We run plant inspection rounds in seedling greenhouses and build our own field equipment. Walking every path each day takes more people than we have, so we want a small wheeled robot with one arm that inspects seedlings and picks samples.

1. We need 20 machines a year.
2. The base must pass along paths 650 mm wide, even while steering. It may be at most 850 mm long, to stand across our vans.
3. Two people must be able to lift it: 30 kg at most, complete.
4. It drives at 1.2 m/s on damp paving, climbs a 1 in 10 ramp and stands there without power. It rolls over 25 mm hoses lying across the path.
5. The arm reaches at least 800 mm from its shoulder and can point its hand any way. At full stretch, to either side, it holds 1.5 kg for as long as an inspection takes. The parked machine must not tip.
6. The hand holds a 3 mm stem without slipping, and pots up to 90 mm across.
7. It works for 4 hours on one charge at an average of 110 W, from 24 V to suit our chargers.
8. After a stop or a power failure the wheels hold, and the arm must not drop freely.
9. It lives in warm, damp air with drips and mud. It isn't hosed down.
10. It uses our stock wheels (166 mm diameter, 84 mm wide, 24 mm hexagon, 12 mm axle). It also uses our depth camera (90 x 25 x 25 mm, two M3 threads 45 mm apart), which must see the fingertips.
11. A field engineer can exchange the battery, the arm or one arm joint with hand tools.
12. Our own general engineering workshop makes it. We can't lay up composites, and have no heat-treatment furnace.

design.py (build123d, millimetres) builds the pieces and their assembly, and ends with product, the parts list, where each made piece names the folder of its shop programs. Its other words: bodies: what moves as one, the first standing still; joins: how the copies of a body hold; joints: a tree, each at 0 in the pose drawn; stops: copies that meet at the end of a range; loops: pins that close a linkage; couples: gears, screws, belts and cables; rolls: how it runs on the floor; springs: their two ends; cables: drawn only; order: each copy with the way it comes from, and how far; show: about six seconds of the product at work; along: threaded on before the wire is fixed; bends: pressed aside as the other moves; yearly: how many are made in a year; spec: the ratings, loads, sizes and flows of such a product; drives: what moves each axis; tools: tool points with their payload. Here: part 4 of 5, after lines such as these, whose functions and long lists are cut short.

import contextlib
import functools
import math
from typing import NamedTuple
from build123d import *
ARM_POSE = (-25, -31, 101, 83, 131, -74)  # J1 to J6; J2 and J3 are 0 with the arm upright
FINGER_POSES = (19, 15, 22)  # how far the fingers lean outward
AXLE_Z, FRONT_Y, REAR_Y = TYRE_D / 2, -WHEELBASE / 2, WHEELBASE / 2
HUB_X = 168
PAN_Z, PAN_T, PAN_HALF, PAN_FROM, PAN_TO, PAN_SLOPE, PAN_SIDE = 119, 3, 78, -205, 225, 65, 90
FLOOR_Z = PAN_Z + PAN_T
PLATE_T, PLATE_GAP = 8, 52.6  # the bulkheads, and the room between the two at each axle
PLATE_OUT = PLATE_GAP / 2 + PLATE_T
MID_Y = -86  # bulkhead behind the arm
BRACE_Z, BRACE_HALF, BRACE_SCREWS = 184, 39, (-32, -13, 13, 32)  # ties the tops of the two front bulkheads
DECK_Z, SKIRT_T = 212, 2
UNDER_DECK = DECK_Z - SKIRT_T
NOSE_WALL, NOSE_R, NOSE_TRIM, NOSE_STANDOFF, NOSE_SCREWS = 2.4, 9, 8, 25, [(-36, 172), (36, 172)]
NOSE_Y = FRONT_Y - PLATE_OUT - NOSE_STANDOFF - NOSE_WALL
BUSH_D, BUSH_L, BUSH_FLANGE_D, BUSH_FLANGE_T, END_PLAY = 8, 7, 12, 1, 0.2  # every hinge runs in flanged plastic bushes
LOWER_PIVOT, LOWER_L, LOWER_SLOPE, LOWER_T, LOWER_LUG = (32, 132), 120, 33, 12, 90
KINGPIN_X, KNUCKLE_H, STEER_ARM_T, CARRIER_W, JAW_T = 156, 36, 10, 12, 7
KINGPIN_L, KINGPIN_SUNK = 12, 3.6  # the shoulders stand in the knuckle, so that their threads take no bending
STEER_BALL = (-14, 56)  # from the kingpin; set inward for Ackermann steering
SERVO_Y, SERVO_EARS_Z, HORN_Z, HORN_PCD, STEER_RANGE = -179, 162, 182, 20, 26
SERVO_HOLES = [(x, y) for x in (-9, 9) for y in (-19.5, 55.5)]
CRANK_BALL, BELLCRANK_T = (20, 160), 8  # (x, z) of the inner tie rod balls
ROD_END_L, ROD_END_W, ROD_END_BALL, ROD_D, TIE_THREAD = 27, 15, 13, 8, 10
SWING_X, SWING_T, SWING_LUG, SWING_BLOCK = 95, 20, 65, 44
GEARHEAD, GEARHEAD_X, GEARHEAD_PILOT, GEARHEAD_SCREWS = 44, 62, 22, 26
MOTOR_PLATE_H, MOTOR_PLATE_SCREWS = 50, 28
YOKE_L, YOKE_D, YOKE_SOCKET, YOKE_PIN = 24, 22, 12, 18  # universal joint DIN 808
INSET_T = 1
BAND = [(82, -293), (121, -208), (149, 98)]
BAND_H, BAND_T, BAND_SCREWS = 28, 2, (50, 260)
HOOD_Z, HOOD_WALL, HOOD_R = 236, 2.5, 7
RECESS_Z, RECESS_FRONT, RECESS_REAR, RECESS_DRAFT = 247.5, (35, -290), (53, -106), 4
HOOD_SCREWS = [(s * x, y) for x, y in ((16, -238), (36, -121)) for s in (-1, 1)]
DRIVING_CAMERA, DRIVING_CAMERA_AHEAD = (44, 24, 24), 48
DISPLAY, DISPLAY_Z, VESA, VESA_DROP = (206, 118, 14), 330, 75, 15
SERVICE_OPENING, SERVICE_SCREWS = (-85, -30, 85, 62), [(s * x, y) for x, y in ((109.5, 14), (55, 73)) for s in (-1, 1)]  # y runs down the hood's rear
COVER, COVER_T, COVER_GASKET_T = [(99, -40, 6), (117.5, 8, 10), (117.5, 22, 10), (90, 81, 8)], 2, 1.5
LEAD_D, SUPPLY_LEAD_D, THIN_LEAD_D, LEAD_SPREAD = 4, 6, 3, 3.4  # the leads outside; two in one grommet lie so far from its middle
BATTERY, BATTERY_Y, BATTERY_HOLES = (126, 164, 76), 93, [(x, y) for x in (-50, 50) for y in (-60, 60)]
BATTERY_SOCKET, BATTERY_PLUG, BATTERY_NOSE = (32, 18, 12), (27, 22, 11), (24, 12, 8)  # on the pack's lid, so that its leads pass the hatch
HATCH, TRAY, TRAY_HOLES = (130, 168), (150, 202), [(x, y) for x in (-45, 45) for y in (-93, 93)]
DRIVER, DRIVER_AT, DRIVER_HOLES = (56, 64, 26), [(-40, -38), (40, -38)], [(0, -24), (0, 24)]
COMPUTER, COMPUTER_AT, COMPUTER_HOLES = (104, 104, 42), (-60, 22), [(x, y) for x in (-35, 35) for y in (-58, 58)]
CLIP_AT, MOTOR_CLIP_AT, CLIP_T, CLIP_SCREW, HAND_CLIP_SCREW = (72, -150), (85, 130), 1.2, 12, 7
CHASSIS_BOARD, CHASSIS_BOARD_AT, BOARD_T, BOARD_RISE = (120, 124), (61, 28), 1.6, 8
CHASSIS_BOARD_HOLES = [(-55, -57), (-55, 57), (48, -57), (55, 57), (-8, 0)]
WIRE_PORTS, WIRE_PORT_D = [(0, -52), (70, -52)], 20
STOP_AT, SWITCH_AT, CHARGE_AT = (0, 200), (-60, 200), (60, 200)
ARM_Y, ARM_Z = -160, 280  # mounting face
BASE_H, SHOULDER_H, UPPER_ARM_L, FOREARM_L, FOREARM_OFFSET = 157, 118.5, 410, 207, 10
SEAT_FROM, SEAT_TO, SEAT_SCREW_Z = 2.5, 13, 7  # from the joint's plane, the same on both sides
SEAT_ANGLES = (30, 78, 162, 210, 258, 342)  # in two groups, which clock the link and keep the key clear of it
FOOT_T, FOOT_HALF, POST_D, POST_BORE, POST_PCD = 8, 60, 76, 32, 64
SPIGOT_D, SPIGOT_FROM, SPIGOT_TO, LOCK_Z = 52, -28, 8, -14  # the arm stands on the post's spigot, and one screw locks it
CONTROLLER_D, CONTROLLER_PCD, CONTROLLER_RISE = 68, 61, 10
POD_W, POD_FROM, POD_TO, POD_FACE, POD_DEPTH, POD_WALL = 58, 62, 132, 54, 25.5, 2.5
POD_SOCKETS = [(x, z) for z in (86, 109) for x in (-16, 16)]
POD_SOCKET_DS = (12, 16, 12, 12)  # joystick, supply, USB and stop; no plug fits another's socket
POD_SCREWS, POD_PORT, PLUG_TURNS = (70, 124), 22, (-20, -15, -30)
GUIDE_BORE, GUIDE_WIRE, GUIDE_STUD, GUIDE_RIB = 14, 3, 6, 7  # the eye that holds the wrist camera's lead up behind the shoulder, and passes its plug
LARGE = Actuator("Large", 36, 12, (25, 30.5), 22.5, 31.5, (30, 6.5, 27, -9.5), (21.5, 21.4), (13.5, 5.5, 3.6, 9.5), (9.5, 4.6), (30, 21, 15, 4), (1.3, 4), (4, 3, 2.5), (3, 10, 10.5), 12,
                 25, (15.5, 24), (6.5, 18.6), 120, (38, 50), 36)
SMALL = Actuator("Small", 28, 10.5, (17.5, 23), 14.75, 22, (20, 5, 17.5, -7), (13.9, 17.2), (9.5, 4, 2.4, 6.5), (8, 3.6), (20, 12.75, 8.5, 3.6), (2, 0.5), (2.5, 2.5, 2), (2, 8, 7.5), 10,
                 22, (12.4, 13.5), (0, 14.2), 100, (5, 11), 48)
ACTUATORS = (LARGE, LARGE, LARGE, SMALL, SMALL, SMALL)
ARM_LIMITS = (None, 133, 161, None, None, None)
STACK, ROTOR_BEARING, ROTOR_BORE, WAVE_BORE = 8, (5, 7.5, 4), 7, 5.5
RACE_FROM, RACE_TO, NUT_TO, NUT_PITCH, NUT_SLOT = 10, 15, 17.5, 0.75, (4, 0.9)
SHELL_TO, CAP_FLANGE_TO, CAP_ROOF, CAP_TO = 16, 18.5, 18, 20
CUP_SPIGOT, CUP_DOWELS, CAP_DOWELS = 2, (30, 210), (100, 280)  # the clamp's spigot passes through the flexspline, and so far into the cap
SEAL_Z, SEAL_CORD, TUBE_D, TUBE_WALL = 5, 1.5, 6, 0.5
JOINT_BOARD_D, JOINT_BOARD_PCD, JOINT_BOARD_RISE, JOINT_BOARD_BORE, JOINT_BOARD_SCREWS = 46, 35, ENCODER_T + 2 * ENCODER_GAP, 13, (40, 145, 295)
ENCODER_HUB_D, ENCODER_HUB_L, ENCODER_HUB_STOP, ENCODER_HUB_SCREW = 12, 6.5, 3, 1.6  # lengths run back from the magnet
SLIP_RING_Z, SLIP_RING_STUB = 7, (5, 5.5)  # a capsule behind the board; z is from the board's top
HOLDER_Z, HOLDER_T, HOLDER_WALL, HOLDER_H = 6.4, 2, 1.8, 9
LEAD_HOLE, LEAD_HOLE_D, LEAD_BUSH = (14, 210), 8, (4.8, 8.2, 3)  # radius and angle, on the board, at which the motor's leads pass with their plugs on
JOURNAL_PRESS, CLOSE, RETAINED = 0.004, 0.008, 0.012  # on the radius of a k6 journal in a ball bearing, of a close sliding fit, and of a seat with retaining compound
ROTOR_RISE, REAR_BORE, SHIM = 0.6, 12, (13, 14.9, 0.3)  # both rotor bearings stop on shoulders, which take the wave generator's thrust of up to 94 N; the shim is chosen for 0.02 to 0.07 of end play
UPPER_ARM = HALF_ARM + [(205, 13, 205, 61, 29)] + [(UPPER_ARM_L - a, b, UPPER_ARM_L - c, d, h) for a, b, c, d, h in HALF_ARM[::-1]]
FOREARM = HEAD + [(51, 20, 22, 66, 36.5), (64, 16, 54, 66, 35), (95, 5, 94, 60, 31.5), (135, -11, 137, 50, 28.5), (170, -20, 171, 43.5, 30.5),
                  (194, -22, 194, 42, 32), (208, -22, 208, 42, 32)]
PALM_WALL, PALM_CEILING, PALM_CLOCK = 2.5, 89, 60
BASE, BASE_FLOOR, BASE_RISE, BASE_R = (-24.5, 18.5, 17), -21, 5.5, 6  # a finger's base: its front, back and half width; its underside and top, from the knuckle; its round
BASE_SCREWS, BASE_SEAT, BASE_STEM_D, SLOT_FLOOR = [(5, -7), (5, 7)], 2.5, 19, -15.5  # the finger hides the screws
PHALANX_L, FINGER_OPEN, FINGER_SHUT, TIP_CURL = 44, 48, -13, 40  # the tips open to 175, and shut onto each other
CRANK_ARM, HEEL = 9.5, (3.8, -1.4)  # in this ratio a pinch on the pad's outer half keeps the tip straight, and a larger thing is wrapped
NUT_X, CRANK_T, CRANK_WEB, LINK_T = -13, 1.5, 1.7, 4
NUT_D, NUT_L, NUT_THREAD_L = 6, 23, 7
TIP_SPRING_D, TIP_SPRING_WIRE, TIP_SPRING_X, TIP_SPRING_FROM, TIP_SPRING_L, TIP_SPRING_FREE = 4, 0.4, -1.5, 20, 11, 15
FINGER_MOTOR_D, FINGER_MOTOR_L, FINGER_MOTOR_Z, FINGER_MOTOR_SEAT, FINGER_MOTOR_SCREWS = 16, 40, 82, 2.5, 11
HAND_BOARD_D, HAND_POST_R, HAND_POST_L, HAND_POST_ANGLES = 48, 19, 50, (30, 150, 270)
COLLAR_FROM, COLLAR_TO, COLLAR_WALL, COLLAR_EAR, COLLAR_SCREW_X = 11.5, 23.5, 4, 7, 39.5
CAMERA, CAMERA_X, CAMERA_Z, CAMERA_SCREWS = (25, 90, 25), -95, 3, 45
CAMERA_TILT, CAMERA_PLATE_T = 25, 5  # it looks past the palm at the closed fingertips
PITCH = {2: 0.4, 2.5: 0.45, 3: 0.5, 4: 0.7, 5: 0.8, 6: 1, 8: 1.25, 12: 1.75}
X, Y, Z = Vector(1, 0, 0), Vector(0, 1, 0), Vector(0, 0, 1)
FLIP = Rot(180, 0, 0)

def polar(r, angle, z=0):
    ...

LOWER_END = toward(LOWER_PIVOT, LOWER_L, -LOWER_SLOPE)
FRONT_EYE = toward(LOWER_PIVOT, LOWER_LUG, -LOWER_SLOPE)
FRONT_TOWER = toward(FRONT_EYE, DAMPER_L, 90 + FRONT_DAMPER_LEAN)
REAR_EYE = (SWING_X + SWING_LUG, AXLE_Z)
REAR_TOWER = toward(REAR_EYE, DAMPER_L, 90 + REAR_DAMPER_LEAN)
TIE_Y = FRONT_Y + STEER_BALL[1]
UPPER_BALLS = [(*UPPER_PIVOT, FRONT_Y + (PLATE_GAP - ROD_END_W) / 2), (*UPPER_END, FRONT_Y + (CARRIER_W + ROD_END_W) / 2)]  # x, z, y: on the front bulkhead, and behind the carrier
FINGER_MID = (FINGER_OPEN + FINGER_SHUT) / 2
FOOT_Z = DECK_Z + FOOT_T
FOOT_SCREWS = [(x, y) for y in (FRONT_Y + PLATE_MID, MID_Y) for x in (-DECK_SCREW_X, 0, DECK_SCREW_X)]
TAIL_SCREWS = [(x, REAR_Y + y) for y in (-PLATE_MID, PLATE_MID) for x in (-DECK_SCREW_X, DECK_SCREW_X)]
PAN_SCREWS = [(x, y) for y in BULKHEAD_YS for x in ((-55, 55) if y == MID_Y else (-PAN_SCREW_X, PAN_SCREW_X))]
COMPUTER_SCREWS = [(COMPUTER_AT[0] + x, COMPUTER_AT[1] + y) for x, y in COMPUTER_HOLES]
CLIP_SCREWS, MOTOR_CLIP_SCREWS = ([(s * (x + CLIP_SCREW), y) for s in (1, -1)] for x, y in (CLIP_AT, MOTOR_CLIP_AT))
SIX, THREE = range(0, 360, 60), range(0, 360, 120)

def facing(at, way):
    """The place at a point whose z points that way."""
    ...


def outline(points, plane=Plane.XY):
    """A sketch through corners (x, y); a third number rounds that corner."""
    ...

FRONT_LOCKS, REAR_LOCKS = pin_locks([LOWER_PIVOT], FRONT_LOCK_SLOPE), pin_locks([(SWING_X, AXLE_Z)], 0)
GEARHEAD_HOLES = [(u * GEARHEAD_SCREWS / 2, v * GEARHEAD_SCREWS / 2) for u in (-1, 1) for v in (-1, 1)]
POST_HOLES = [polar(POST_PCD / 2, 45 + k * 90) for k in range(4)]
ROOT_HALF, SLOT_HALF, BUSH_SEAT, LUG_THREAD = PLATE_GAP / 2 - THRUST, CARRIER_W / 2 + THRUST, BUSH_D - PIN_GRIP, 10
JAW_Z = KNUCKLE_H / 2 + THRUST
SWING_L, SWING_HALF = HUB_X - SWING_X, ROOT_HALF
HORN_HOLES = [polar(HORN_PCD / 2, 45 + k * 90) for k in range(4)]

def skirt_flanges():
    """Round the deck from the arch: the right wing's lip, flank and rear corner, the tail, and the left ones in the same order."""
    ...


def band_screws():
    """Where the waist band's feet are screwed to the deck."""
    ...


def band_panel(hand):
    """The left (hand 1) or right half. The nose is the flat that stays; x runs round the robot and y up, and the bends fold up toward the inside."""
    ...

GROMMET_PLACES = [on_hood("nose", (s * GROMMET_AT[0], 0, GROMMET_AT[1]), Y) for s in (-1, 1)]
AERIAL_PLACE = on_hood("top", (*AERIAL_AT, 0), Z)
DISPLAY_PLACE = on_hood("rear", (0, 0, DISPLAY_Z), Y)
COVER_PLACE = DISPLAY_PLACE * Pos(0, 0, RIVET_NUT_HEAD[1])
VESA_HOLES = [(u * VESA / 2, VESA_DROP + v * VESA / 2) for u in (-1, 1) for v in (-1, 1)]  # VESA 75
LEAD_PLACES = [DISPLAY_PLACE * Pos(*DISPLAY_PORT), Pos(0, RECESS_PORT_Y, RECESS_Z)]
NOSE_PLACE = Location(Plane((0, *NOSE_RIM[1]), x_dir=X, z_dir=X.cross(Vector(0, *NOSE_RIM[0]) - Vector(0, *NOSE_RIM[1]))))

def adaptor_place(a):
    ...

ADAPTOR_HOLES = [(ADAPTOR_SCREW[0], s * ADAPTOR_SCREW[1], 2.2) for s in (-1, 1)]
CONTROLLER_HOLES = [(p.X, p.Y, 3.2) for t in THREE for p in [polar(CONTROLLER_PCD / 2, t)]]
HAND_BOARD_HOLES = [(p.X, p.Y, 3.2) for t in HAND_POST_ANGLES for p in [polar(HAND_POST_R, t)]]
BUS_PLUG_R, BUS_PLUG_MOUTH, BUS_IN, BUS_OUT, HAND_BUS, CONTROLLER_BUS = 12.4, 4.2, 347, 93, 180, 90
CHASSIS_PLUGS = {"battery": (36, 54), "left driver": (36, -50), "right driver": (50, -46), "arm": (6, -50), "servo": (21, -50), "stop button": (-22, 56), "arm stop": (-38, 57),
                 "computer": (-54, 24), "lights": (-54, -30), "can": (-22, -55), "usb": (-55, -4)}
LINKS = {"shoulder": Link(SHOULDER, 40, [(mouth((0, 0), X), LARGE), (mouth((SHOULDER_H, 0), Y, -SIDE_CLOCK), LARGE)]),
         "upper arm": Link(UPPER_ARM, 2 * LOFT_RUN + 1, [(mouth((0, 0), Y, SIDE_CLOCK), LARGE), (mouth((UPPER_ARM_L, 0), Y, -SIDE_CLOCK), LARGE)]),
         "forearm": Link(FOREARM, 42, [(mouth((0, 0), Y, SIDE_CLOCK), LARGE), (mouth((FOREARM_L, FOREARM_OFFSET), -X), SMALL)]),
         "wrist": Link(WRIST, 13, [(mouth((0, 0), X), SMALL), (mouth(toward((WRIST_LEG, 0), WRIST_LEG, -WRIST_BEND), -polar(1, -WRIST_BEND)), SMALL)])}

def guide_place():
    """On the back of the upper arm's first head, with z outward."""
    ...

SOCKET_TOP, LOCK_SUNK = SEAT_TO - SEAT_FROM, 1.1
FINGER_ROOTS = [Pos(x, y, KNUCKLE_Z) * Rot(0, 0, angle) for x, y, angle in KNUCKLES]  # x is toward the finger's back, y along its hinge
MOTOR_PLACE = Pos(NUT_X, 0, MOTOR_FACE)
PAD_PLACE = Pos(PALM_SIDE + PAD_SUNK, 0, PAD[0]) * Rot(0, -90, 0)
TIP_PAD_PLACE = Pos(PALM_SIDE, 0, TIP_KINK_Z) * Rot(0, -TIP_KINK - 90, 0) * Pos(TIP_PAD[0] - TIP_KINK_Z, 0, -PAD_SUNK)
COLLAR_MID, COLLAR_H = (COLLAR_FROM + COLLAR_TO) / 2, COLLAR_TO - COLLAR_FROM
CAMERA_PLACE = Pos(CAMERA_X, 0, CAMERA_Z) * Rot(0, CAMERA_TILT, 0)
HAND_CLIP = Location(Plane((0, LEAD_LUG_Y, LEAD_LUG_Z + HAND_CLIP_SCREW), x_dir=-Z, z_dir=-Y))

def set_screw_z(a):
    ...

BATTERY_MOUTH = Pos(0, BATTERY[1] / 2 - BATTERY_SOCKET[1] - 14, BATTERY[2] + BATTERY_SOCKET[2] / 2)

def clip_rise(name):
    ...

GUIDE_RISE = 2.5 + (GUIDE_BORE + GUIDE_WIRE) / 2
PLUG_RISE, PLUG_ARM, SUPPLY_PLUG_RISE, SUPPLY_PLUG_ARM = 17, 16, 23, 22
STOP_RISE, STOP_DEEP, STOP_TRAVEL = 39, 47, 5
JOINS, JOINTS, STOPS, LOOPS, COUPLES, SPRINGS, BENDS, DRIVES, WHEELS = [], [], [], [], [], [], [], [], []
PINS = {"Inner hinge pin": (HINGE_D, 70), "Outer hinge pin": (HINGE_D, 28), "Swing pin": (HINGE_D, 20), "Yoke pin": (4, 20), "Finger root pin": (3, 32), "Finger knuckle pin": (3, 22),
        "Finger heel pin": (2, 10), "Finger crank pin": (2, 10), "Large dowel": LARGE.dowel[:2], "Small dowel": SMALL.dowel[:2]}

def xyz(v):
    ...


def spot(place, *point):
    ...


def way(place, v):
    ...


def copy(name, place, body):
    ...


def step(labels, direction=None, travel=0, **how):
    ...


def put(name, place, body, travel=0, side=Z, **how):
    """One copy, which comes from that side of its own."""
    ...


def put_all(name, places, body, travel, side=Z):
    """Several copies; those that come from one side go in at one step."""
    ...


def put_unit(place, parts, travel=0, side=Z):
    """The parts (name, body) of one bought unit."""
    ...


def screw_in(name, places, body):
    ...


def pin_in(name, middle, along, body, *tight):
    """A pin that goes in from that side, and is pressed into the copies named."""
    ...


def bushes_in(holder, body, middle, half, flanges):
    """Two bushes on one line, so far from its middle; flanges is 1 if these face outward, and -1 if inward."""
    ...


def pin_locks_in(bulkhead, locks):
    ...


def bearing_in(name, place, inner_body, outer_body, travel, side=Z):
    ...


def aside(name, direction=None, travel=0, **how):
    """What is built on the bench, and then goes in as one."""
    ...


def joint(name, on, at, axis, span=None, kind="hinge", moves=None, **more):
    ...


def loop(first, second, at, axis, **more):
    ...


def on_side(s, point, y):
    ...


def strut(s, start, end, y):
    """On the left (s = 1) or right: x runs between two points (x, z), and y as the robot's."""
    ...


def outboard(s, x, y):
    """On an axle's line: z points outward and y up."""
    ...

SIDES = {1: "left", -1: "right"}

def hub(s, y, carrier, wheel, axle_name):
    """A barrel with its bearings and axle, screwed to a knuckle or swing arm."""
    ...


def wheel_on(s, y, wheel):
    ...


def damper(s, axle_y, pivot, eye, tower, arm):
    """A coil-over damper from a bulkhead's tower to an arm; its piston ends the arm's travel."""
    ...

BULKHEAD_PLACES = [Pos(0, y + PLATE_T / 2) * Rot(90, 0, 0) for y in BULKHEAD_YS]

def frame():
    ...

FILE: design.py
def frame_screws():
    """The hinge pins line the bulkheads up before these are tightened."""
    put("Front brace", Pos(0, FRONT_Y, BRACE_Z - PLATE_T / 2), "chassis", 20)
    screw_in("Brace screw, thread lock", [facing((x, FRONT_Y + s * PLATE_OUT, BRACE_Z), Y * s) for s in (-1, 1) for x in BRACE_SCREWS], "chassis")
    screw_in("Pan screw, thread lock", [Pos(x, y, PAN_Z) * FLIP for x, y in PAN_SCREWS], "chassis")
    for at, locks in zip(BULKHEAD_PLACES, (FRONT_LOCKS, FRONT_LOCKS, [], REAR_LOCKS, REAR_LOCKS)):
        pin_locks_in(at, locks)


def rear_corner(s):
    side = SIDES[s] + " rear"
    arm, wheel, shaft, cross = f"{side} swing arm", f"{side} wheel", f"{side} drive", f"{side} cross"
    face, centre = outboard(s, GEARHEAD_X, REAR_Y), outboard(s, SWING_X, REAR_Y)
    with aside(f"{side} gearmotor", X * s, 120):
        motor = put_unit(face, [("Wheel gearmotor", "chassis"), ("Wheel gearmotor shaft", shaft)])
        put("Motor plate", face, "chassis", 25)
        screw_in("Gearhead screw, thread lock", [face * Pos(u, v, PLATE_T) for u, v in GEARHEAD_HOLES], "chassis")
        yokes = [copy("Inner yoke", centre * Rot(0, 180, 0), shaft), copy("Universal joint cross", centre, cross), copy("Outer yoke", centre, wheel)]
        step(yokes, X * s, 15)
        pin_in("Yoke pin", spot(centre, 0, 0, -YOKE_PIN), -Z, shaft, yokes[0], motor[1])
        boot = put("Universal joint boot", centre, shaft, 40)
    JOINS.append([boot, yokes[0], "press"])
    BENDS.extend([boot, other] for other in yokes[1:])
    with aside(arm, X * s, 60):
        bushes_in(put("Swing arm", strut(s, (SWING_X, AXLE_Z), REAR_EYE, REAR_Y), arm), arm, centre.position, Y * SWING_HALF, 1)
    for u in (-1, 1):
        pin_in("Swing pin", centre.position + Y * (u * (SWING_HALF - BUSH_L + PINS["Swing pin"][1] / 2)), Y * u, "chassis")
    screw_in("Motor plate screw, thread lock", [facing(on_side(s, (GEARHEAD_X + PLATE_T / 2, AXLE_Z + v * MOTOR_PLATE_SCREWS / 2), REAR_Y + u * PLATE_OUT), Y * u)
                                                for u in (-1, 1) for v in (-1, 1)], "chassis")
    pin_in("Yoke pin", spot(centre, 0, 0, YOKE_PIN), -Z, wheel, yokes[2], hub(s, REAR_Y, arm, wheel, "Rear axle"))
    damper(s, REAR_Y, (SWING_X, AXLE_Z), REAR_EYE, REAR_TOWER, arm)
    joint(shaft, "chassis", face.position, X)
    joint(cross, shaft, centre.position, Y)
    loop(cross, wheel, centre.position, Z)
    DRIVES.append({"joint": shaft, "by": motor, "rated": 3, "peak": 8, "speed": 1000, "brake": True})


def ball_link(name, body, balls, travel):
    """A rod with a ball link at each end (the ball's centre and its body), which goes in from outboard."""
    (start, first), (stop, second) = balls
    ends = [Location(Plane(a, x_dir=b - a, z_dir=(b - a).cross(Y.cross(b - a)))) for a, b in ((start, stop), (stop, start))]
    with aside(body, Y.cross(stop - start).cross(Y).normalized(), travel):
        put(name, ends[0] * Pos((stop - start).length / 2) * Rot(0, 90, 0), body)
        for at, (centre, holder) in zip(ends, balls):
            step([copy("Rod end", at, body), copy("Rod end ball", facing(centre, Y), holder)], way(at, -X), 12)
    joint(body, first, start, way(ends[0], X), kind="ball")
    loop(body, second, stop, Y, type="ball")


def ball_screws(balls):
    """The inner one goes in from the front, and the outer one from behind."""
    for (centre, holder), out in zip(balls, (-Y, Y)):
        screw_in("Rod end screw, thread lock", [facing(centre + out * (ROD_END_W / 2), out)], holder)


def front_corner(s):
    side = SIDES[s] + " front"
    lower, upper, carrier, knuckle = (f"{side} {part}" for part in ("lower wishbone", "upper link", "carrier", "knuckle"))
    at = strut(s, LOWER_PIVOT, LOWER_END, FRONT_Y)
    with aside(lower, way(at, X), 60):
        arm = put("Lower wishbone", at, lower)
        bushes_in(arm, lower, at.position, Y * ROOT_HALF, 1)
        bushes_in(arm, lower, on_side(s, LOWER_END, FRONT_Y), Y * SLOT_HALF, -1)
    pin_in("Inner hinge pin", at.position, -Y, "chassis")
    balls = [(on_side(s, ball, ball[2]), body) for ball, body in zip(UPPER_BALLS, ("chassis", carrier))]
    ball_link("Camber rod", upper, balls, 120)
    kingpin = Vector(s * KINGPIN_X, FRONT_Y, AXLE_Z)
    with aside(carrier, X * s, 50):
        c = put("Steering carrier", Location(Plane(kingpin, x_dir=X * s, z_dir=Y * -s)), carrier)
        bushes_in(c, carrier, kingpin, Z * JAW_Z, -1)
        put("Steering knuckle", strut(s, (KINGPIN_X, AXLE_Z), (HUB_X, AXLE_Z), FRONT_Y), knuckle, 30, X)
        put_all("Pivot screw, thread lock", [facing(kingpin + Z * (u * (KNUCKLE_H / 2 - KINGPIN_SUNK)), Z * u) for u in (-1, 1)], knuckle, 28)
        hub(s, FRONT_Y, knuckle, f"{side} wheel", "Front axle")
    pin_in("Outer hinge pin", on_side(s, LOWER_END, FRONT_Y), Y * -s, carrier, c)
    ball_screws(balls)
    damper(s, FRONT_Y, LOWER_PIVOT, FRONT_EYE, FRONT_TOWER, lower)
    joint(carrier, lower, on_side(s, LOWER_END, FRONT_Y), Y)
    joint(knuckle, carrier, kingpin, Z)


def steering():
    ears, horn, outer = Pos(0, SERVO_Y, SERVO_EARS_Z), Pos(0, SERVO_Y, HORN_Z), (KINGPIN_X + STEER_BALL[0], AXLE_Z)
    put_all("Servo standoff", [Pos(x, SERVO_Y + y, FLOOR_Z) for x, y in SERVO_HOLES], "chassis", 12)
    screw_in("Belly screw, nylon patch", [Pos(x, SERVO_Y + y, PAN_Z) * FLIP for x, y in SERVO_HOLES], "chassis")
    servo = step([copy("Steering servo", ears, "chassis"), copy("Steering servo disc", horn, "bellcrank")], Z, 60)
    screw_in("Unit screw, nylon patch", [ears * Pos(x, y, 3) for x, y in SERVO_HOLES], "chassis")
    joint("steering", "chassis", horn.position, Z, (-STEER_RANGE, STEER_RANGE), moves="bellcrank")
    DRIVES.append({"joint": "steering", "by": servo, "rated": 5, "peak": 10, "speed": 120})
    put("Bellcrank", horn, "bellcrank", 100)
    screw_in("Bellcrank screw, thread lock", [horn * Pos(p + Z * BELLCRANK_T) for p in HORN_HOLES], "bellcrank")
    for s, side in SIDES.items():
        balls = [(on_side(s, CRANK_BALL, TIE_Y), "bellcrank"), (on_side(s, outer, TIE_Y), f"{side} front knuckle")]
        ball_link("Tie rod", f"{side} tie rod", balls, 150)
        ball_screws(balls)


def nose_cover():
    put_all("Hood standoff", [facing((x, FRONT_Y - PLATE_OUT, z), -Y) for x, z in NOSE_SCREWS], "chassis", 10)
    step([copy("Nose cover", NOSE_PLACE, "chassis")], -Y, 60)
    screw_in("Hood screw, nylon patch", [facing((x, NOSE_Y, z), -Y) for x, z in NOSE_SCREWS], "chassis")


def wheel_drivers():
    for x, y in DRIVER_AT:
        put("Wheel driver", Pos(x, y, FLOOR_Z), "chassis", 100)
        screw_in("Belly screw, nylon patch", [Pos(x + u, y + v, PAN_Z) * FLIP for u, v in DRIVER_HOLES], "chassis")


BATTERY_PLUG_PLACE = Pos(0, BATTERY_Y, PAN_Z) * BATTERY_MOUTH


def battery():
    """Its leads are long enough for the pack to be plugged in while it stands on the floor."""
    under = Pos(0, BATTERY_Y, PAN_Z - PAN_T)
    with aside("battery", -Z, 95):
        put("Battery tray", under, "chassis")
        pack = put("Battery", under * Pos(0, 0, PAN_T), "chassis", 10)
        JOINS.append([put("Battery plug", BATTERY_PLUG_PLACE, "chassis", 14, -Y), pack, "press"])
        screw_in("Belly screw, nylon patch", [under * Pos(x, y) * FLIP for x, y in BATTERY_HOLES], "chassis")
    screw_in("Belly screw, nylon patch", [under * Pos(x, y) * FLIP for x, y in TRAY_HOLES], "chassis")


BAND_PLACE = Location(Plane((0, BAND[0][1], DECK_Z), x_dir=-X, z_dir=Y))
LIGHT_PLACES = {s: BAND_PLACE * f.place(BAND_T) * Pos(outline(f.panel.windows[0]).center()) for s in SIDES for f in band_panel(s).flanges}
CLIP_PLACES = {s: Pos(s * CLIP_AT[0], CLIP_AT[1], DECK_Z) * Rot(0, 0, 90 - 90 * s) for s in SIDES}
DECK_CLIPS = {1: "Cable clip", -1: "USB lead clip"}
MOTOR_CLIP_PLACES = {s: Pos(s * MOTOR_CLIP_AT[0], MOTOR_CLIP_AT[1], UNDER_DECK) * Rot(0, 0, 90 - 90 * s) * FLIP for s in SIDES}
CHASSIS_BOARD_PLACE = Pos(*CHASSIS_BOARD_AT, UNDER_DECK + BOARD_RISE)


def deck():
    under = Pos(0, 0, UNDER_DECK)
    top = lambda x, y: Pos(x, y, DECK_Z)
    with aside("deck", Z, 80):
        skirt = put("Skirt", under, "chassis")
        nuts = put_all("Clinch nut", [under * Pos(x, y) * FLIP for x, y in band_screws() + COMPUTER_SCREWS + CLIP_SCREWS], "chassis", 4)
        nuts += put_all("Clinch nut", [top(x, y) for x, y in MOTOR_CLIP_SCREWS], "chassis", 4)
        posts = put_all("Clinch standoff", [under * Pos(*CHASSIS_BOARD_AT) * Pos(x, y) for x, y in CHASSIS_BOARD_HOLES], "chassis", 10, -Z)
        JOINS.extend([part, skirt, "press"] for part in nuts + posts)
        right, left = (under * f.place(SKIRT_T) * Pos(0, 0, SKIRT_T) for f in skirt_flanges()[1::4])
        JOINS.append([put("Side inset", right, "chassis", 5), skirt, "glue"])
        JOINS.append([put("Side inset", left * Pos(skirt_flanges()[1].length, 0, INSET_T) * Rot(0, 180, 0), "chassis", 5, -Z), skirt, "glue"])
        JOINS.extend([put("Deck grommet", top(*at), "chassis", 8), skirt, "press"] for at in WIRE_PORTS)
        put("Computer", top(*COMPUTER_AT), "chassis", 10)
        screw_in("Unit screw, nylon patch", [Pos(x, y, DECK_Z + 3) for x, y in COMPUTER_SCREWS], "chassis")
        for s, name in DECK_CLIPS.items():
            put(name, CLIP_PLACES[s], "chassis", 12)
        screw_in("Unit screw, nylon patch", [Pos(x, y, DECK_Z + 2 * CLIP_T) for x, y in CLIP_SCREWS], "chassis")
        put_all("Motor lead clip", list(MOTOR_CLIP_PLACES.values()), "chassis", 12)
        screw_in("Unit screw, nylon patch", [at * Pos(CLIP_SCREW, 0, 2 * CLIP_T) for at in MOTOR_CLIP_PLACES.values()], "chassis")
        put("Chassis board", CHASSIS_BOARD_PLACE, "chassis", 10)
        screw_in("Board screw, nylon patch", [CHASSIS_BOARD_PLACE * Pos(x, y, BOARD_T) for x, y in CHASSIS_BOARD_HOLES], "chassis")
        for name, at, travel in (("stop button", STOP_AT, STOP_TRAVEL), ("main switch", SWITCH_AT, 3)):
            pair = put_unit(top(*at), [(f"{name.capitalize()} body", "chassis"), (f"{name.capitalize()} head", name)], 35)
            joint(name, "chassis", top(*at).position, -Z, (0, travel), "slide", holds_by=pair)
        put("Charge socket", top(*CHARGE_AT), "chassis", 12)
        put("Stop button nut", under * Pos(*STOP_AT) * FLIP, "chassis", 14)
        put("Stop button contacts", top(*STOP_AT), "chassis", 10, -Z)
        put_all("Panel nut M16", [under * Pos(*at) * FLIP for at in (SWITCH_AT, CHARGE_AT)], "chassis", 32)
        put("Charge socket cap", top(*CHARGE_AT), "chassis", 9)
    screw_in("Pan screw, thread lock", [top(x, y) for x, y in TAIL_SCREWS], "chassis")
    with aside("arm post", Z, 20):
        put("Foot plate", top(0, ARM_Y), "chassis")
        put("Arm post", ARM_PLACE, "chassis", 10)
        screw_in("Post screw, thread lock", [top(0, ARM_Y) * Pos(p + Z * 0.2) * FLIP for p in POST_HOLES], "chassis")
    screw_in("Foot screw, thread lock", [Pos(x, y, FOOT_Z) for x, y in FOOT_SCREWS], "chassis")
    put_all("Hood standoff", [Pos(x, y, FOOT_Z) for x, y in HOOD_SCREWS], "chassis", 10)
    for s, side in SIDES.items():
        with aside(f"{side} waist band", X * s, 170):
            band = put(f"{side.capitalize()} waist band", BAND_PLACE, "chassis")
            JOINS.append([put("Light bar", LIGHT_PLACES[s], "chassis", 6), band, "glue"])
    screw_in("Unit screw, nylon patch", [Pos(x, y, DECK_Z + BAND_T) for x, y in band_screws()], "chassis")


def hood():
    with aside("hood", Z, 70):
        shell = put("Hood", Location(), "chassis")
        for name, at in zip(("Hood grommet", "Supply grommet", "Hood grommet", "Camera grommet"), GROMMET_PLACES + LEAD_PLACES):
            JOINS.append([put(name, at, "chassis", 8), shell, "press"])
        put("Aerial", AERIAL_PLACE, "chassis", 12)
        put("Aerial nut", AERIAL_PLACE * Pos(0, 0, -HOOD_WALL) * FLIP, "chassis", 9)
        JOINS.extend([nut, shell, "crimp"] for nut in put_all("Rivet nut", [DISPLAY_PLACE * Pos(x, y) for x, y in SERVICE_SCREWS], "chassis", 12))
        JOINS.append([put("Cover gasket", DISPLAY_PLACE, "chassis", 5), shell, "glue"])
    put("Post gasket", Pos(0, ARM_Y, RECESS_Z), "chassis", 45)


def service_cover():
    with aside("service cover", way(COVER_PLACE, Z), 20):
        put("Service cover", COVER_PLACE, "chassis")
        put("Display", COVER_PLACE * Pos(0, 0, COVER_T), "chassis", 10)
        screw_in("Display screw, nylon patch", [COVER_PLACE * Pos(x, y) * FLIP for x, y in VESA_HOLES], "chassis")
    screw_in("Cover screw, nylon patch", [COVER_PLACE * Pos(x, y, COVER_T) for x, y in SERVICE_SCREWS], "chassis")


def hood_screws():
    """The front two also hold the driving camera, which covers the arm's lock screw."""
    put("Driving camera", Pos(0, HOOD_SCREWS[0][1], RECESS_Z), "chassis", 60)
    screw_in("Hood screw, nylon patch", [Pos(x, y, RECESS_Z + (2 if k < 2 else 0)) for k, (x, y) in enumerate(HOOD_SCREWS)], "chassis")


def arm_frames():
    """For each joint, the places of its actuator's two halves, and of the link or hand that it turns."""
    frames, fixed = [], ARM_PLACE * Pos(0, 0, BASE_H)
    for turn, zero, shape in zip(ARM_POSE, (0, 180, 180, 0, 0, PALM_CLOCK), ("shoulder", "upper arm", "forearm", "wrist", "wrist", None)):
        moving = fixed * Rot(0, 0, zero + turn)
        root, tip = (plane.location for plane, _ in LINKS[shape].mouths) if shape else (Rot(0, 0, PALM_CLOCK), Location())
        frames.append((fixed, moving, moving * root.inverse()))
        fixed = frames[-1][2] * tip * FLIP
    return frames


ARM_PLACE = Pos(0, ARM_Y, ARM_Z)
ARM_FRAMES = arm_frames()
ARM_BODIES = ("chassis", "shoulder", "upper arm", "forearm", "first wrist link", "second wrist link", "hand")
HAND = ARM_FRAMES[-1][2]
CONTROLLER_PLACE = ARM_PLACE * Pos(0, 0, SOCKET_TOP + CONTROLLER_RISE)
SOCKET_PLACES = [ARM_PLACE * Location(Plane.XZ.offset(POD_FACE)) * Pos(x, z) for x, z in POD_SOCKETS]
PLUG_PLACES = [at * Rot(0, 0, turn) for at, turn in zip(SOCKET_PLACES[1:], PLUG_TURNS)]
HAND_BOARD_PLACE = HAND * Pos(0, 0, FINGER_MOTOR_Z - HAND_POST_L - BOARD_T)
GUIDE_PLACE = ARM_FRAMES[1][2] * guide_place()


def ring_of(at, radius, z, angles, flip=False):
    return [at * Pos(polar(radius, t, z)) * (FLIP if flip else Location()) for t in angles]


def seat_screws(a, at, z, body):
    screw_in("Seat screw, nylon patch", [at * facing(polar(a.link - 0.4, t, z), polar(1, t)) for t in SEAT_ANGLES], body)


def arm_base():
    """The pod's leads reach 150 mm out of the tube, and are plugged in before it goes on. The whole arm lifts off its post again when one screw is out."""
    with aside("arm base", Z, 45):
        put("Arm socket", ARM_PLACE, "chassis")
        put_all("Controller standoff", [ARM_PLACE * Pos(x, y, SOCKET_TOP) for x, y, _ in CONTROLLER_HOLES], "chassis", 8)
        put("Arm controller board", CONTROLLER_PLACE, "chassis", 10)
        screw_in("Board screw, nylon patch", [CONTROLLER_PLACE * Pos(x, y, BOARD_T) for x, y, _ in CONTROLLER_HOLES], "chassis")
        with aside("base tube", Z, 40):
            put("Arm base", ARM_PLACE, "chassis")
            with aside("connector pod", -Y, 30):
                put("Connector pod", ARM_PLACE, "chassis")
                for name, at, d in zip(("Joystick socket", "Supply socket", "Pod socket", "Stop socket"), SOCKET_PLACES, POD_SOCKET_DS):
                    put(name, at, "chassis", 12)
                    put(f"Panel nut M{d}", at * Pos(0, 0, -POD_WALL) * FLIP * Rot(0, 0, 30), "chassis", 10)
            screw_in("Pod screw, nylon patch", [ARM_PLACE * facing((0, -LARGE.link - 8, z), -Y) for z in POD_SCREWS], "chassis")
        seat_screws(LARGE, ARM_PLACE, SEAT_SCREW_Z - SEAT_FROM, "chassis")
    screw_in("Arm lock screw, nylon patch", [ARM_PLACE * facing((0, LOCK_SUNK - POST_D / 2, LOCK_Z), -Y)], "chassis")


def plugs():
    for name, at in zip(("Joystick socket cap", "Supply plug", "Yellow plug", "Black plug"), SOCKET_PLACES[:1] + PLUG_PLACES):
        put(name, at, "chassis", 10)


def joint_board_place(k):
    return ARM_FRAMES[k][0] * Pos(0, 0, ACTUATORS[k].board) * FLIP


def dowels_in(name, places, holder, body, side):
    JOINS.extend([pin, holder, "press"] for pin in put_all(name, places, body, PINS[name][1] + 2, side))

def actuator(k):
    """One joint's actuator, built on the bench and screwed into the fixed link. With its screws out it comes apart again."""
    a, name, (fixed, moving, _), (parent, child) = ACTUATORS[k], f"J{k + 1}", ARM_FRAMES[k], ARM_BODIES[k:k + 2]
    size, rotor, axis, board_at = a.name, f"J{k + 1} rotor", way(fixed, Z), joint_board_place(k)
    with aside(f"{name} actuator", axis, 80):
        put(f"{size} housing", fixed, parent)
        put(f"{size} seal", fixed * Pos(0, 0, SEAL_Z), parent, 16)
        shell = put(f"{size} output shell", moving, child, 20)
        dowels_in("Small dowel", ring_of(moving, a.bolts, CAP_FLANGE_TO - SMALL.dowel[1], CAP_DOWELS), shell, child, Z)
        bearing_in(f"{size} output bearing", fixed * Pos(0, 0, RACE_FROM), parent, child, 10)
        put(f"{size} ring nut", fixed, parent, 5)
        with aside(f"{name} output", axis, 75):
            cap = put(f"{size} output cap", moving, child)
            dowels_in(f"{size} dowel", ring_of(moving, a.dowel[2], a.cup_end - a.boss[2] + 0.2, CUP_DOWELS), cap, child, -Z)
            flexspline = put(f"{size} flexspline", moving, child, 6, -Z)
            clamp = put(f"{size} cup clamp", moving, child, 32, -Z)
            screw_in(f"{size} cup screw, thread lock", ring_of(moving, a.boss[3], CAP_TO, SIX), child)
            tube = put(f"{size} wire tube", moving, child, 35, -Z)
        screw_in("Large cap screw, thread lock" if a is LARGE else "Actuator screw, thread lock", ring_of(moving, a.bolts, CAP_FLANGE_TO, SIX), child)
        put(f"{size} circular spline", fixed, parent, 50, -Z)
        screw_in(f"{size} spline screw, thread lock", ring_of(fixed, a.spline[2], a.spline[3] - a.spline[1], SIX, True), parent)
        with aside(rotor, -axis, 56):
            shaft = put(f"{size} rotor shaft", fixed, rotor)
            steady = put("Tube bush", fixed * Pos(0, 0, a.rear_race), rotor, 6, -Z)
            magnets = put(f"{size} motor rotor", fixed, rotor, 22, -Z)
            generator = put(f"{size} wave generator", fixed, rotor, 24)
            put("Set screw, thread lock", fixed * facing((WAVE_BORE - RETAINED + 3, 0, set_screw_z(a)), X), rotor, 6)
            front = bearing_in("Rotor bearing", fixed * Pos(0, 0, -ROTOR_BEARING[2]), rotor, child, 6)
            rear = bearing_in("Rotor bearing", fixed * Pos(0, 0, a.rear_race), rotor, parent, 6, -Z)
        with aside(f"{name} motor", -axis, 40):
            can = put(f"{size} motor housing", fixed, parent)
            put("Bearing shim", fixed * Pos(0, 0, a.rear_race - SHIM[2]), parent, 30)
            stator = put(f"{size} motor stator", fixed, parent, 22)
            bush = put("Lead bush", fixed * Pos(polar(LEAD_HOLE[0], -LEAD_HOLE[1], a.rear)), parent, 7, -Z)
        screw_in("Actuator screw, thread lock", ring_of(fixed, a.motor_bolts, a.foot - 3.5, [t + 60 for t in THREE], True), parent)
        hub_at, top = moving * Pos(0, 0, a.magnet), board_at * Pos(0, 0, BOARD_T)
        with aside(f"{name} encoder", -axis, 8):
            hub = put("Encoder hub", hub_at, child)
            encoder = put("Encoder magnet ring", hub_at, child, 4)
            liner = put("Lead bush", hub_at * Pos(0, 0, -ENCODER_HUB_L), child, 5, -Z)
        put("Encoder set screw, thread lock", hub_at * facing((ENCODER_HUB_D / 2, 0, -ENCODER_HUB_SCREW), X), child, 5)
        put_all("Board spacer", ring_of(board_at, JOINT_BOARD_PCD / 2, -JOINT_BOARD_RISE, JOINT_BOARD_SCREWS), parent, 5)
        put("Joint board", board_at, parent, 14)
        if ARM_LIMITS[k]:  # the onward lead twists in the wire tube
            screw_in("Joint board screw, thread lock", ring_of(top, JOINT_BOARD_PCD / 2, 0, JOINT_BOARD_SCREWS), parent)
        else:
            with aside(f"{name} slip ring", -axis, 10):
                holder = put(f"{size} slip ring holder", top, parent)
                slip = put_unit(top * Pos(0, 0, SLIP_RING_Z), [(f"{size} slip ring stator", parent), (f"{size} slip ring rotor", child)], 16)
            screw_in("Holder screw, nylon patch", ring_of(top, JOINT_BOARD_PCD / 2, HOLDER_Z + HOLDER_T, JOINT_BOARD_SCREWS), parent)
            JOINS.extend([[slip[0], holder, "glue"], [slip[1], liner, "press"]])
        put("Adaptor board", moving * adaptor_place(a), child, 6)
        screw_in("Adaptor screw, thread lock", [moving * adaptor_place(a) * Pos(x, y, BOARD_T) for x, y, _ in ADAPTOR_HOLES], child)
    seat_screws(a, fixed, -SEAT_SCREW_Z, parent)
    JOINS.extend([[tube, clamp, "glue"], [steady, shaft, "press"], [magnets, shaft, "glue"], [stator, can, "glue"], [generator, shaft, "glue"], [encoder, hub, "glue"],
                  [bush, can, "press"], [liner, hub, "press"], [front[0], shaft, "press"], [rear[0], shaft, "press"]])
    limit = ARM_LIMITS[k]
    joint(name, parent, fixed.position, axis, (-limit - ARM_POSE[k], limit - ARM_POSE[k]) if limit else (-180, 180), moves=child)
    joint(rotor, parent, fixed.position, axis)
    COUPLES.append({"follows": rotor, "drive": name, "ratio": -a.ratio, "between": [generator, flexspline], "unit": True})
    DRIVES.append({"joint": name, "by": [stator, magnets], "rated": a.torque[0], "peak": a.torque[1], "speed": a.speed})


def arm():
    holder = "Arm base-1"
    for k, piece in enumerate(("Shoulder", "Upper arm", "Forearm", "Wrist link", "Wrist link", "Palm")):
        a, (fixed, moving, at), (parent, child) = ACTUATORS[k], ARM_FRAMES[k], ARM_BODIES[k:k + 2]
        actuator(k)
        if piece == "Palm":
            with aside("hand", way(fixed, Z), 28):
                shell = put(piece, at, child)
                hand(shell)
                wrist_camera(shell)
        else:
            shell = step([copy(piece, at, child)], way(fixed, Z), 28)[0]
        seat_screws(a, moving, SEAT_SCREW_Z, child)
        JOINS.append([put(f"{a.name} joint ring", fixed, parent, in_place="opened"), holder, "clamp"])
        holder = shell


def lift(lean):
    """How high a finger's nut stands when the straight finger leans so far."""
    return -NUT_X * math.tan(math.radians(lean - FINGER_MID))


def finger(name, root, lean, base, spindle):
    """The nut swings the crank; the link carries the finger along until its first phalanx is stopped, and then curls the tip."""
    tip_name, crank, rod, nut = (f"{name} {part}" for part in ("tip", "crank", "link", "nut"))
    phalanx_at, crank_at, flat = root * Rot(0, lean, 0), root * Rot(0, lean - FINGER_MID, 0), Rot(90, 0, 0)
    tip_at, across = phalanx_at * Pos(0, 0, PHALANX_L), way(root, Y)
    nut_at, pin_at = root * Pos(NUT_X, 0, lift(lean)), spot(phalanx_at, CRANK_ARM, 0, 0)
    with aside(name, way(root, Z), 34):
        phalanx = put("Finger phalanx", phalanx_at, name)
        spring = put("Fingertip spring", phalanx_at * Pos(TIP_SPRING_X, 0, TIP_SPRING_FROM), name, 40, -Z)
        put("Finger link", phalanx_at * Pos(0, LINK_T / 2) * flat, rod, 55, -Y)
        with aside(crank, way(phalanx_at, -Z), 20):
            screw = put("Finger nut", nut_at, nut)
            cranks = [put("Finger crank", crank_at * Pos(0, s * (NUT_D / 2 + 0.3 + CRANK_T / 2) + CRANK_T / 2) * flat, crank, 5, Z * -s) for s in (-1, 1)]
            nut_pin = pin_in("Finger crank pin", nut_at.position, across, nut, screw)
        pin_in("Finger crank pin", pin_at, across, crank, *cranks)
        tip = put("Fingertip", tip_at, tip_name, 15)
        pin_in("Finger knuckle pin", tip_at.position, across, name, phalanx)
        pin_in("Finger heel pin", spot(tip_at, HEEL[0], 0, HEEL[1]), across, tip_name, tip)
        JOINS.append([put("Finger pad", phalanx_at * PAD_PLACE, name, 5), phalanx, "glue"])
        JOINS.append([put("Fingertip pad", tip_at * TIP_PAD_PLACE, tip_name, 5), tip, "glue"])
    pin_in("Finger root pin", root.position, across, "hand", base)
    joint(name, "hand", root.position, across, (FINGER_SHUT - lean, FINGER_OPEN - lean))
    joint(tip_name, name, tip_at.position, across, (-TIP_CURL, 0))
    joint(crank, "hand", root.position, across)
    joint(rod, crank, pin_at, across)
    joint(nut, "hand", nut_at.position, way(root, Z), (lift(FINGER_SHUT) - lift(lean), lift(FINGER_OPEN) - lift(lean)), "slide", after={tip_name: 0})
    joint(f"{name} spindle", "hand", nut_at.position, way(root, Z))
    loop(rod, tip_name, spot(tip_at, HEEL[0], 0, HEEL[1]), across)
    loop(crank, nut, nut_at.position, across, type="slot", along=xyz(way(crank_at, X)))
    STOPS.extend({"joint": tip_name, "at": end, "between": [tip, phalanx]} for end in (-TIP_CURL, 0))
    STOPS.append({"joint": nut, "at": round(lift(FINGER_OPEN) - lift(lean), 2), "between": [nut_pin, cranks[0]]})
    COUPLES.append({"follows": f"{name} spindle", "drive": nut, "ratio": -360 / PITCH[3], "between": [spindle[1], screw]})
    SPRINGS.append({"copy": spring, "from": [rod, xyz(spot(phalanx_at, TIP_SPRING_X, 0, TIP_SPRING_FROM))], "to": [name, xyz(spot(phalanx_at, TIP_SPRING_X, 0, TIP_SPRING_FROM + TIP_SPRING_L))]})
    DRIVES.append({"joint": nut, "by": spindle, "rated": 120, "peak": 200, "speed": 12.5})


FINGERS = ("thumb", "index finger", "middle finger")


def hand(palm):
    """Each finger's base goes in from the front with its motor, and the board through the wrist's bore."""
    inserts = put_all("Threaded insert", [HAND * root * Pos(x, y, BASE_FLOOR) for root in FINGER_ROOTS for x, y in BASE_SCREWS], "hand", 6)
    inserts += put_all("Threaded insert", ring_of(HAND, HAND_POST_R, FINGER_MOTOR_Z, HAND_POST_ANGLES, True), "hand", 6)
    JOINS.extend([insert, palm, "glue"] for insert in inserts)
    for name, place, lean in zip(FINGERS, FINGER_ROOTS, FINGER_POSES):
        root = HAND * place
        with aside(f"{name} drive", way(root, Z), 85):
            base = put("Finger base", root, "hand")
            motor = put_unit(root * MOTOR_PLACE, [("Finger gearmotor", "hand"), ("Finger spindle", f"{name} spindle")], 26, -Z)
            screw_in("Finger motor screw, thread lock", [root * MOTOR_PLACE * Pos(0, s * FINGER_MOTOR_SCREWS / 2, FINGER_MOTOR_SEAT) for s in (-1, 1)], "hand")
        screw_in("Finger base screw, nylon patch", [root * Pos(x, y, BASE_FLOOR + BASE_SEAT) for x, y in BASE_SCREWS], "hand")
        finger(name, root, lean, base, motor)
    put_all("Hand standoff", ring_of(HAND, HAND_POST_R, FINGER_MOTOR_Z, HAND_POST_ANGLES, True), "hand", 8)
    put("Hand board", HAND_BOARD_PLACE, "hand", 32, -Z)
    screw_in("Board screw, nylon patch", [HAND_BOARD_PLACE * Pos(x, y) * FLIP for x, y, _ in HAND_BOARD_HOLES], "hand")


def wrist_camera(palm):
    """The collar goes over the palm's root before the palm is fitted."""
    bracket = put("Camera bracket", HAND, "hand", 24, -Z)
    JOINS.extend([[bracket, palm, "clamp"], [put("Threaded insert", HAND * HAND_CLIP * Pos(HAND_CLIP_SCREW, 0), "hand", 6), bracket, "press"]])
    screw_in("Collar screw", [HAND * facing((COLLAR_SCREW_X, COLLAR_EAR, COLLAR_MID), Y)], "hand")
    put("Collar nut", HAND * facing((COLLAR_SCREW_X, -COLLAR_EAR, COLLAR_MID), -Y), "hand", 7)
    put_unit(HAND * CAMERA_PLACE, [("Depth camera", "hand"), ("Depth camera window", "hand")], 30)
    screw_in("Camera screw, nylon patch", [HAND * CAMERA_PLACE * Pos(0, s * CAMERA_SCREWS / 2, -CAMERA_PLATE_T) * FLIP for s in (-1, 1)], "hand")


def camera_lead():
    put("Lead guide, thread lock", GUIDE_PLACE, "upper arm", GUIDE_STUD + 2)
    put("Hand lead clip", HAND * HAND_CLIP, "hand", 8)
    screw_in("Board screw, nylon patch", [HAND * HAND_CLIP * Pos(HAND_CLIP_SCREW, 0, 2 * CLIP_T)], "hand")


def build():
    frame()
    for s in SIDES:
        rear_corner(s)
        front_corner(s)
    frame_screws()
    steering()
    wheel_drivers()
    deck()
    hood()
    arm_base()
    hood_screws()
    service_cover()
    nose_cover()
    battery()
    for s, side in SIDES.items():
        wheel_on(s, FRONT_Y, f"{side} front wheel")
        wheel_on(s, REAR_Y, f"{side} rear wheel")
    plugs()
    arm()
    camera_lead()


build()


# ---------------------------------------------------------------- cables

CABLES = []
PLUG_SEAT = BOARD_T + 2


def cable(d, *stops, finish="black rubber"):
    """A stop is a point on the chassis, or what at() gives."""
    CABLES.append({"d": d, "finish": finish, "through": [stop if isinstance(stop, list) else at(Location(), stop) for stop in stops]})


def at(place, point, heading=None, body="chassis"):
    return [body, xyz(spot(place, *point)), *([xyz(way(place, Vector(heading).normalized()))] if heading is not None else [])]


def end(point, heading):
    return at(Location(), point, heading)


def through_hole(place, x, y, body="chassis", lead=9):
    """Straight in through a grommet."""
    return [at(place, (x, y, z), -Z, body) for z in (lead, -lead)]


def through_clip(side, x, z):
    """The clip takes the pull of a lead from outside."""
    return [at(Pos(CLIP_PLACES[side].position), (x, y, clip_rise(DECK_CLIPS[side]) + z), Y) for y in (-8, 8)]


def up_through_deck(port, x, y):
    return [at(Pos(*WIRE_PORTS[port], DECK_Z), (x, y, z), Z) for z in (-10, 9)]


def into_chassis_board(name, rise=30, x=0):
    u, v = CHASSIS_PLUGS[name]
    return [at(CHASSIS_BOARD_PLACE, (u + x, v, z), -Z) for z in (rise - 14, PLUG_SEAT)]


def into_computer(x, face):
    """face is -1 for its front and 1 for its back."""
    return [end((x, COMPUTER_AT[1] + face * COMPUTER[1] / 2, DECK_Z + 22), Y * -face)]


def from_battery(x, *onward):
    """Out of the battery's plug, and on over the pack's lid through places (x, y)."""
    level = BATTERY_PLUG_PLACE.position.Z
    return [at(BATTERY_PLUG_PLACE, (x, -BATTERY_PLUG[1], 0), -Y), *((u, v, level) for u, v in onward)]


def chassis_cables():
    red = "red rubber"
    cable(5, *from_battery(3, (0, 98), (-26, 72), (-28, 44), (0, 30), (40, 26), (66, 8)), (74, -14, 184), (73, -40, 181), *up_through_deck(1, 3, 3.2), (82, -30, 262), (98, 52, 268),
          *into_chassis_board("battery", 40, 3.6), finish=red)
    cable(5, *from_battery(-3, (-6, 100), (-32, 76), (-34, 41), (-2, 24), (38, 20), (60, 5)), (67, -14, 184), (67, -40, 181), *up_through_deck(1, -3, 3.2), (75, -30, 262), (90, 52, 268),
          *into_chassis_board("battery", 40, -3.6))
    cable(3, *from_battery(-9.5, (-16, 102), (-42, 88), (-56, 112), (-46, 150), (-43, 168), (-42, 178)), (-39, 190, 184), (-50, 195, 165), end((*SWITCH_AT, DECK_Z - 32), Z))
    cable(4, *from_battery(9.5, (14, 80), (36, 58), (56, 82), (46, 130), (36, 160), (34, 177)), (33, 189, 187), (44, 197, 170), (58, 199, 180), end((*CHARGE_AT, DECK_Z - 10), Z))
    cable(4, end((-9.8, STOP_AT[1] + 8, 175), -X), (-30, 204, 158), (-62, 188, 150), end((-69, 156, 158), -Y), end((-69, 40, 199), -Y), (-44, -6, 199), (-12, -34, 186), *up_through_deck(0, -3.6, 3),
          (4, -32, 266), (34, 56, 272), *into_chassis_board("stop button", 40))
    cable(4, end((15, SERVO_Y + 36, 148), X), (32, -112, 160), end((30, MID_Y, 168), Y), (12, -60, 180), *up_through_deck(0, 4.4, -0.8), (18, -50, 246), (60, -34, 254), *into_chassis_board("servo"))
    for s, side in SIDES.items():
        x, y = DRIVER_AT[s > 0]
        roof = FLOOR_Z + DRIVER[2]
        clip = [end(spot(MOTOR_CLIP_PLACES[s], 0, 0, clip_rise("Motor lead clip")) + Y * v, Y) for v in (-8, 8)]
        over = [(76, -58, 250), (92, -40, 266)] if s > 0 else [(14, -62, 258), (84, -52, 280)]
        cable(6.5, end((x, y - 14, roof), Z), *up_through_deck(int(s > 0), *((0, -3.2) if s > 0 else (-1.5, -3.2))), *over, *into_chassis_board(f"{side} driver", 40))
        cable(7, end((x + s * 10, y + 18, roof), Z), (s * 76, 4, 172), end((s * 85, 40, 182), Y), *clip, (s * 83, 196, 184), end((s * (GEARHEAD_X - GEARHEAD / 2), REAR_Y - 21, 165), Y))
        light = LIGHT_PLACES[s]
        cable(2.5, at(light, (0, 0, 8), Z), (s * 80, -205, 228), (s * 80, -100, 229), (16 + s * 24, -68, 270 + 8 * s), *into_chassis_board("lights", x=2.5 * s))
    cable(3, end((DRIVER_AT[1][0] - DRIVER[0] / 2, -20, 135), -X), end((DRIVER_AT[0][0] + DRIVER[0] / 2, -20, 135), -X))
    cable(3, end((DRIVER_AT[0][0] + 18, -38, FLOOR_Z + DRIVER[2]), Z), *up_through_deck(0, 1.6, 4.2), (18, -38, 242), *into_chassis_board("can"))
    for d, name in ((3.5, "computer"), (3, "usb")):
        cable(d, end((COMPUTER_AT[0] + COMPUTER[0] / 2, CHASSIS_BOARD_AT[1] + CHASSIS_PLUGS[name][1], DECK_Z + 32), X), into_chassis_board(name)[1])
    cable(2, at(AERIAL_PLACE, (0, 0, -9), -Z), (-76, 84, 270), (-76, 90, 244), *into_computer(-76, 1))


def outside_cables():
    """The wrist camera's lead is gripped at the hand and on the deck, with 1.25 m free between hand and hood, and slides in the eye behind the shoulder.

    That lets the arm stretch, and is too short to reach the floor when it picks. The controller keeps the turns of the endless joints, together, within that length."""
    right_nose, left_nose = GROMMET_PLACES
    display_port, recess_port = LEAD_PLACES
    supply = at(PLUG_PLACES[0], (SUPPLY_PLUG_ARM, 0, SUPPLY_PLUG_RISE), X)
    usb, stop = (at(place, (PLUG_ARM, 0, PLUG_RISE), X) for place in PLUG_PLACES[1:])
    cable(SUPPLY_LEAD_D, supply, (97, -228, 336), (122, -275, 272), (104, -318, 252), (76, -324, 268), *through_hole(left_nose, LEAD_SPREAD, 0), *through_clip(1, 1.8, 0), (74, -92, 240), (62, -48, 268),
          *into_chassis_board("arm", 40))
    round_the_base = [(56, -140, 369), (10, -104, 368), (-48, -108, 364), (-88, -140, 356), (-94, -168, 340), (-72, -197, 329), (-22, -250, 316), (41, -250, 319), (68, -200, 333),
                      (60, -140, 352), (10, -106, 355), (-50, -110, 351)]
    cable(LEAD_D, stop, (52, -212, 371), *round_the_base, (-108, -146, 346), (-148, -178, 320), (-112, -252, 305), (-53, -308, 287), (16, -326, 272),
          (48, -320, 272), *through_hole(left_nose, -LEAD_SPREAD, 0), *through_clip(1, -2.8, 0), (64, -92, 248), (44, -40, 290), (26, 56, 282), *into_chassis_board("arm stop", 40))
    cable(LEAD_D, usb, (7.5, -244, 377), (-3, -256, 335), (-20, -252, 290), (-10, -228, 274), *(at(recess_port, (-LEAD_SPREAD, 0, z), -Z) for z in (4, -6)), (-16, -213, 229), (-52, -196, 227),
          *through_clip(-1, 1.8, -0.3), *into_computer(-70, -1), finish="#d8cf6a rubber")
    cable(THIN_LEAD_D, end((8, HOOD_SCREWS[0][1] - DRIVING_CAMERA_AHEAD + DRIVING_CAMERA[1], RECESS_Z + 16), Y), (5, -230, 264), *(at(recess_port, (LEAD_SPREAD, 0, z), -Z) for z in (4, -6)),
          (-8, -220, 225), (-56, -206, 228), *through_clip(-1, 0, 2.3), *into_computer(-50, -1))
    cable(LEAD_D, at(COVER_PLACE, (-DISPLAY[0] / 2, -22, COVER_T + 7), -X), (-142, 104, 348), (-158, 106, 326), (-148, 120, 290), (-128, 128, 268), *through_hole(display_port, 0, 0, lead=6),
          (-132, 62, 250), end((COMPUTER_AT[0] - COMPUTER[0] / 2, 36, DECK_Z + 22), X))
    on_hand = lambda *point: at(HAND, point, body="hand")
    on = lambda body, *point: at(Location(), point, body=body)
    in_clip = [at(HAND * HAND_CLIP, (0, y, clip_rise("Hand lead clip")), Y, "hand") for y in (-6, 6)]
    spare = [(60, -106, 480), (66, -94, 376), (60, -68, 354), (48, -48, 380), (26, -58, 440)]
    cable(LEAD_D, at(HAND * CAMERA_PLACE, (0, -CAMERA[1] / 2, 12), -Y, "hand"), on_hand(-72, -62, 17), on_hand(-32, -50, 22), *in_clip, on("hand", -345, -8, 594), on("forearm", -250, -43, 581),
          on("upper arm", -110, -72, 577), on("upper arm", -6, -70, 540), at(GUIDE_PLACE, (0, 0, GUIDE_RISE), -Y, "upper arm"), *spare, (-14, -80, 425), (-90, -128, 374), (-160, -168, 334), (-150, -225, 303), (-108, -292, 281), (-78, -322, 273),
          *through_hole(right_nose, 0, 0), *through_clip(-1, -1.8, -0.3), *into_computer(-90, -1))


def link_way(name, place, body):
    """Along a link's hollow, between its two actuators."""
    middles = lambda ribs: [at(place, ((a + c) / 2, (b + d) / 2, 0), body=body) for a, b, c, d, _ in ribs]
    coil = lambda x, y, r, length: service_loop(place * Plane((x, y, 0), x_dir=-Z, z_dir=X).location, body, r, 0, length, 0, 360)
    if name == "shoulder":
        return coil(32, 5, 18, 10) + [at(place, p, body=body) for p in ((56, 28, -12), (74, 47, 0))]
    if name == "upper arm":
        return middles(UPPER_ARM[6:9]) + coil(190, 37, 17, 30) + middles(UPPER_ARM[-9:-7]) + [at(place, (UPPER_ARM_L - 50, 53, 0), body=body)]
    return middles(FOREARM[5:8]) if name == "forearm" else []


BUS_LEAD, SLIP_RING_LEAD = 1.2, 0.9
FINGER_LEAD, FINGER_LEAD_BEND, FINGER_PLUG_H = 0.8, 2.5, 6.3  # a flat six-core lead, the radius of its bends, and the height of its mated JST SH plug
FINGER_LEAD_OUT, FINGER_LEAD_BIGHT = 2, 36  # from the motor's rear end: where the lead leaves it, and where it turns back


def bus_plug(top, centre, angle, body, inward, turn=90):
    """Out of a flat plug, and half round to run back over it; turn is 90 for upward, and less or more to lean to one side."""
    plug, r = top * Pos(*centre) * Rot(0, 0, angle) * Pos(BUS_PLUG_MOUTH, 0, 1) * Rot(turn, 0, 0), 3 * BUS_LEAD
    stops = [((0, 0, 0), X), ((r, r, 0), Y), ((0, 2 * r, 0), -X)]
    return [at(plug, point, -heading, body) for point, heading in stops[::-1]] if inward else [at(plug, point, heading, body) for point, heading in stops]


def service_loop(place, body, r, z0, z1, start, sweep):
    """Spare length that lies in a coil, so that a lead is plugged in before its actuator goes into the link."""
    count = abs(sweep) // 45
    return [at(place, polar(r, t, z0 + (z1 - z0) * k / count), polar(sweep, t + 90), body) for k in range(count + 1) for t in [start + sweep * k / count]]


def finger_lead(motor, socket):
    """From the side of a motor's encoder to its socket. The spare length stands between the motors, so that the board is plugged in outside the palm."""
    r, side = FINGER_LEAD_BEND, motor * Pos(-FINGER_MOTOR_D / 2, 0, -FINGER_MOTOR_L)
    bight = [((0, 0, FINGER_LEAD_OUT), -X), ((-r, 0, FINGER_LEAD_OUT + r), Z), ((-r, 0, FINGER_LEAD_BIGHT), Z), ((-2 * r, 0, FINGER_LEAD_BIGHT + r), -X), ((-3 * r, 0, FINGER_LEAD_BIGHT), -Z)]
    plug = Vector(*socket, FINGER_MOTOR_Z - HAND_POST_L)
    top, fall = plug + Z * FINGER_PLUG_H, spot(side, -3 * r, 0, 0)
    corner = Vector(fall.X, fall.Y, top.Z + r)
    run = (top + Z * r - corner).normalized()
    to_plug = [(corner + Z * r, -Z), (corner + run * r, run), (top + (Z - run) * r, run), (top, -Z), (plug + Z * 2, -Z)]
    cable(FINGER_LEAD, *(at(HAND * side, *stop, "hand") for stop in bight), *(at(HAND, *stop, "hand") for stop in to_plug), finish="grey rubber")
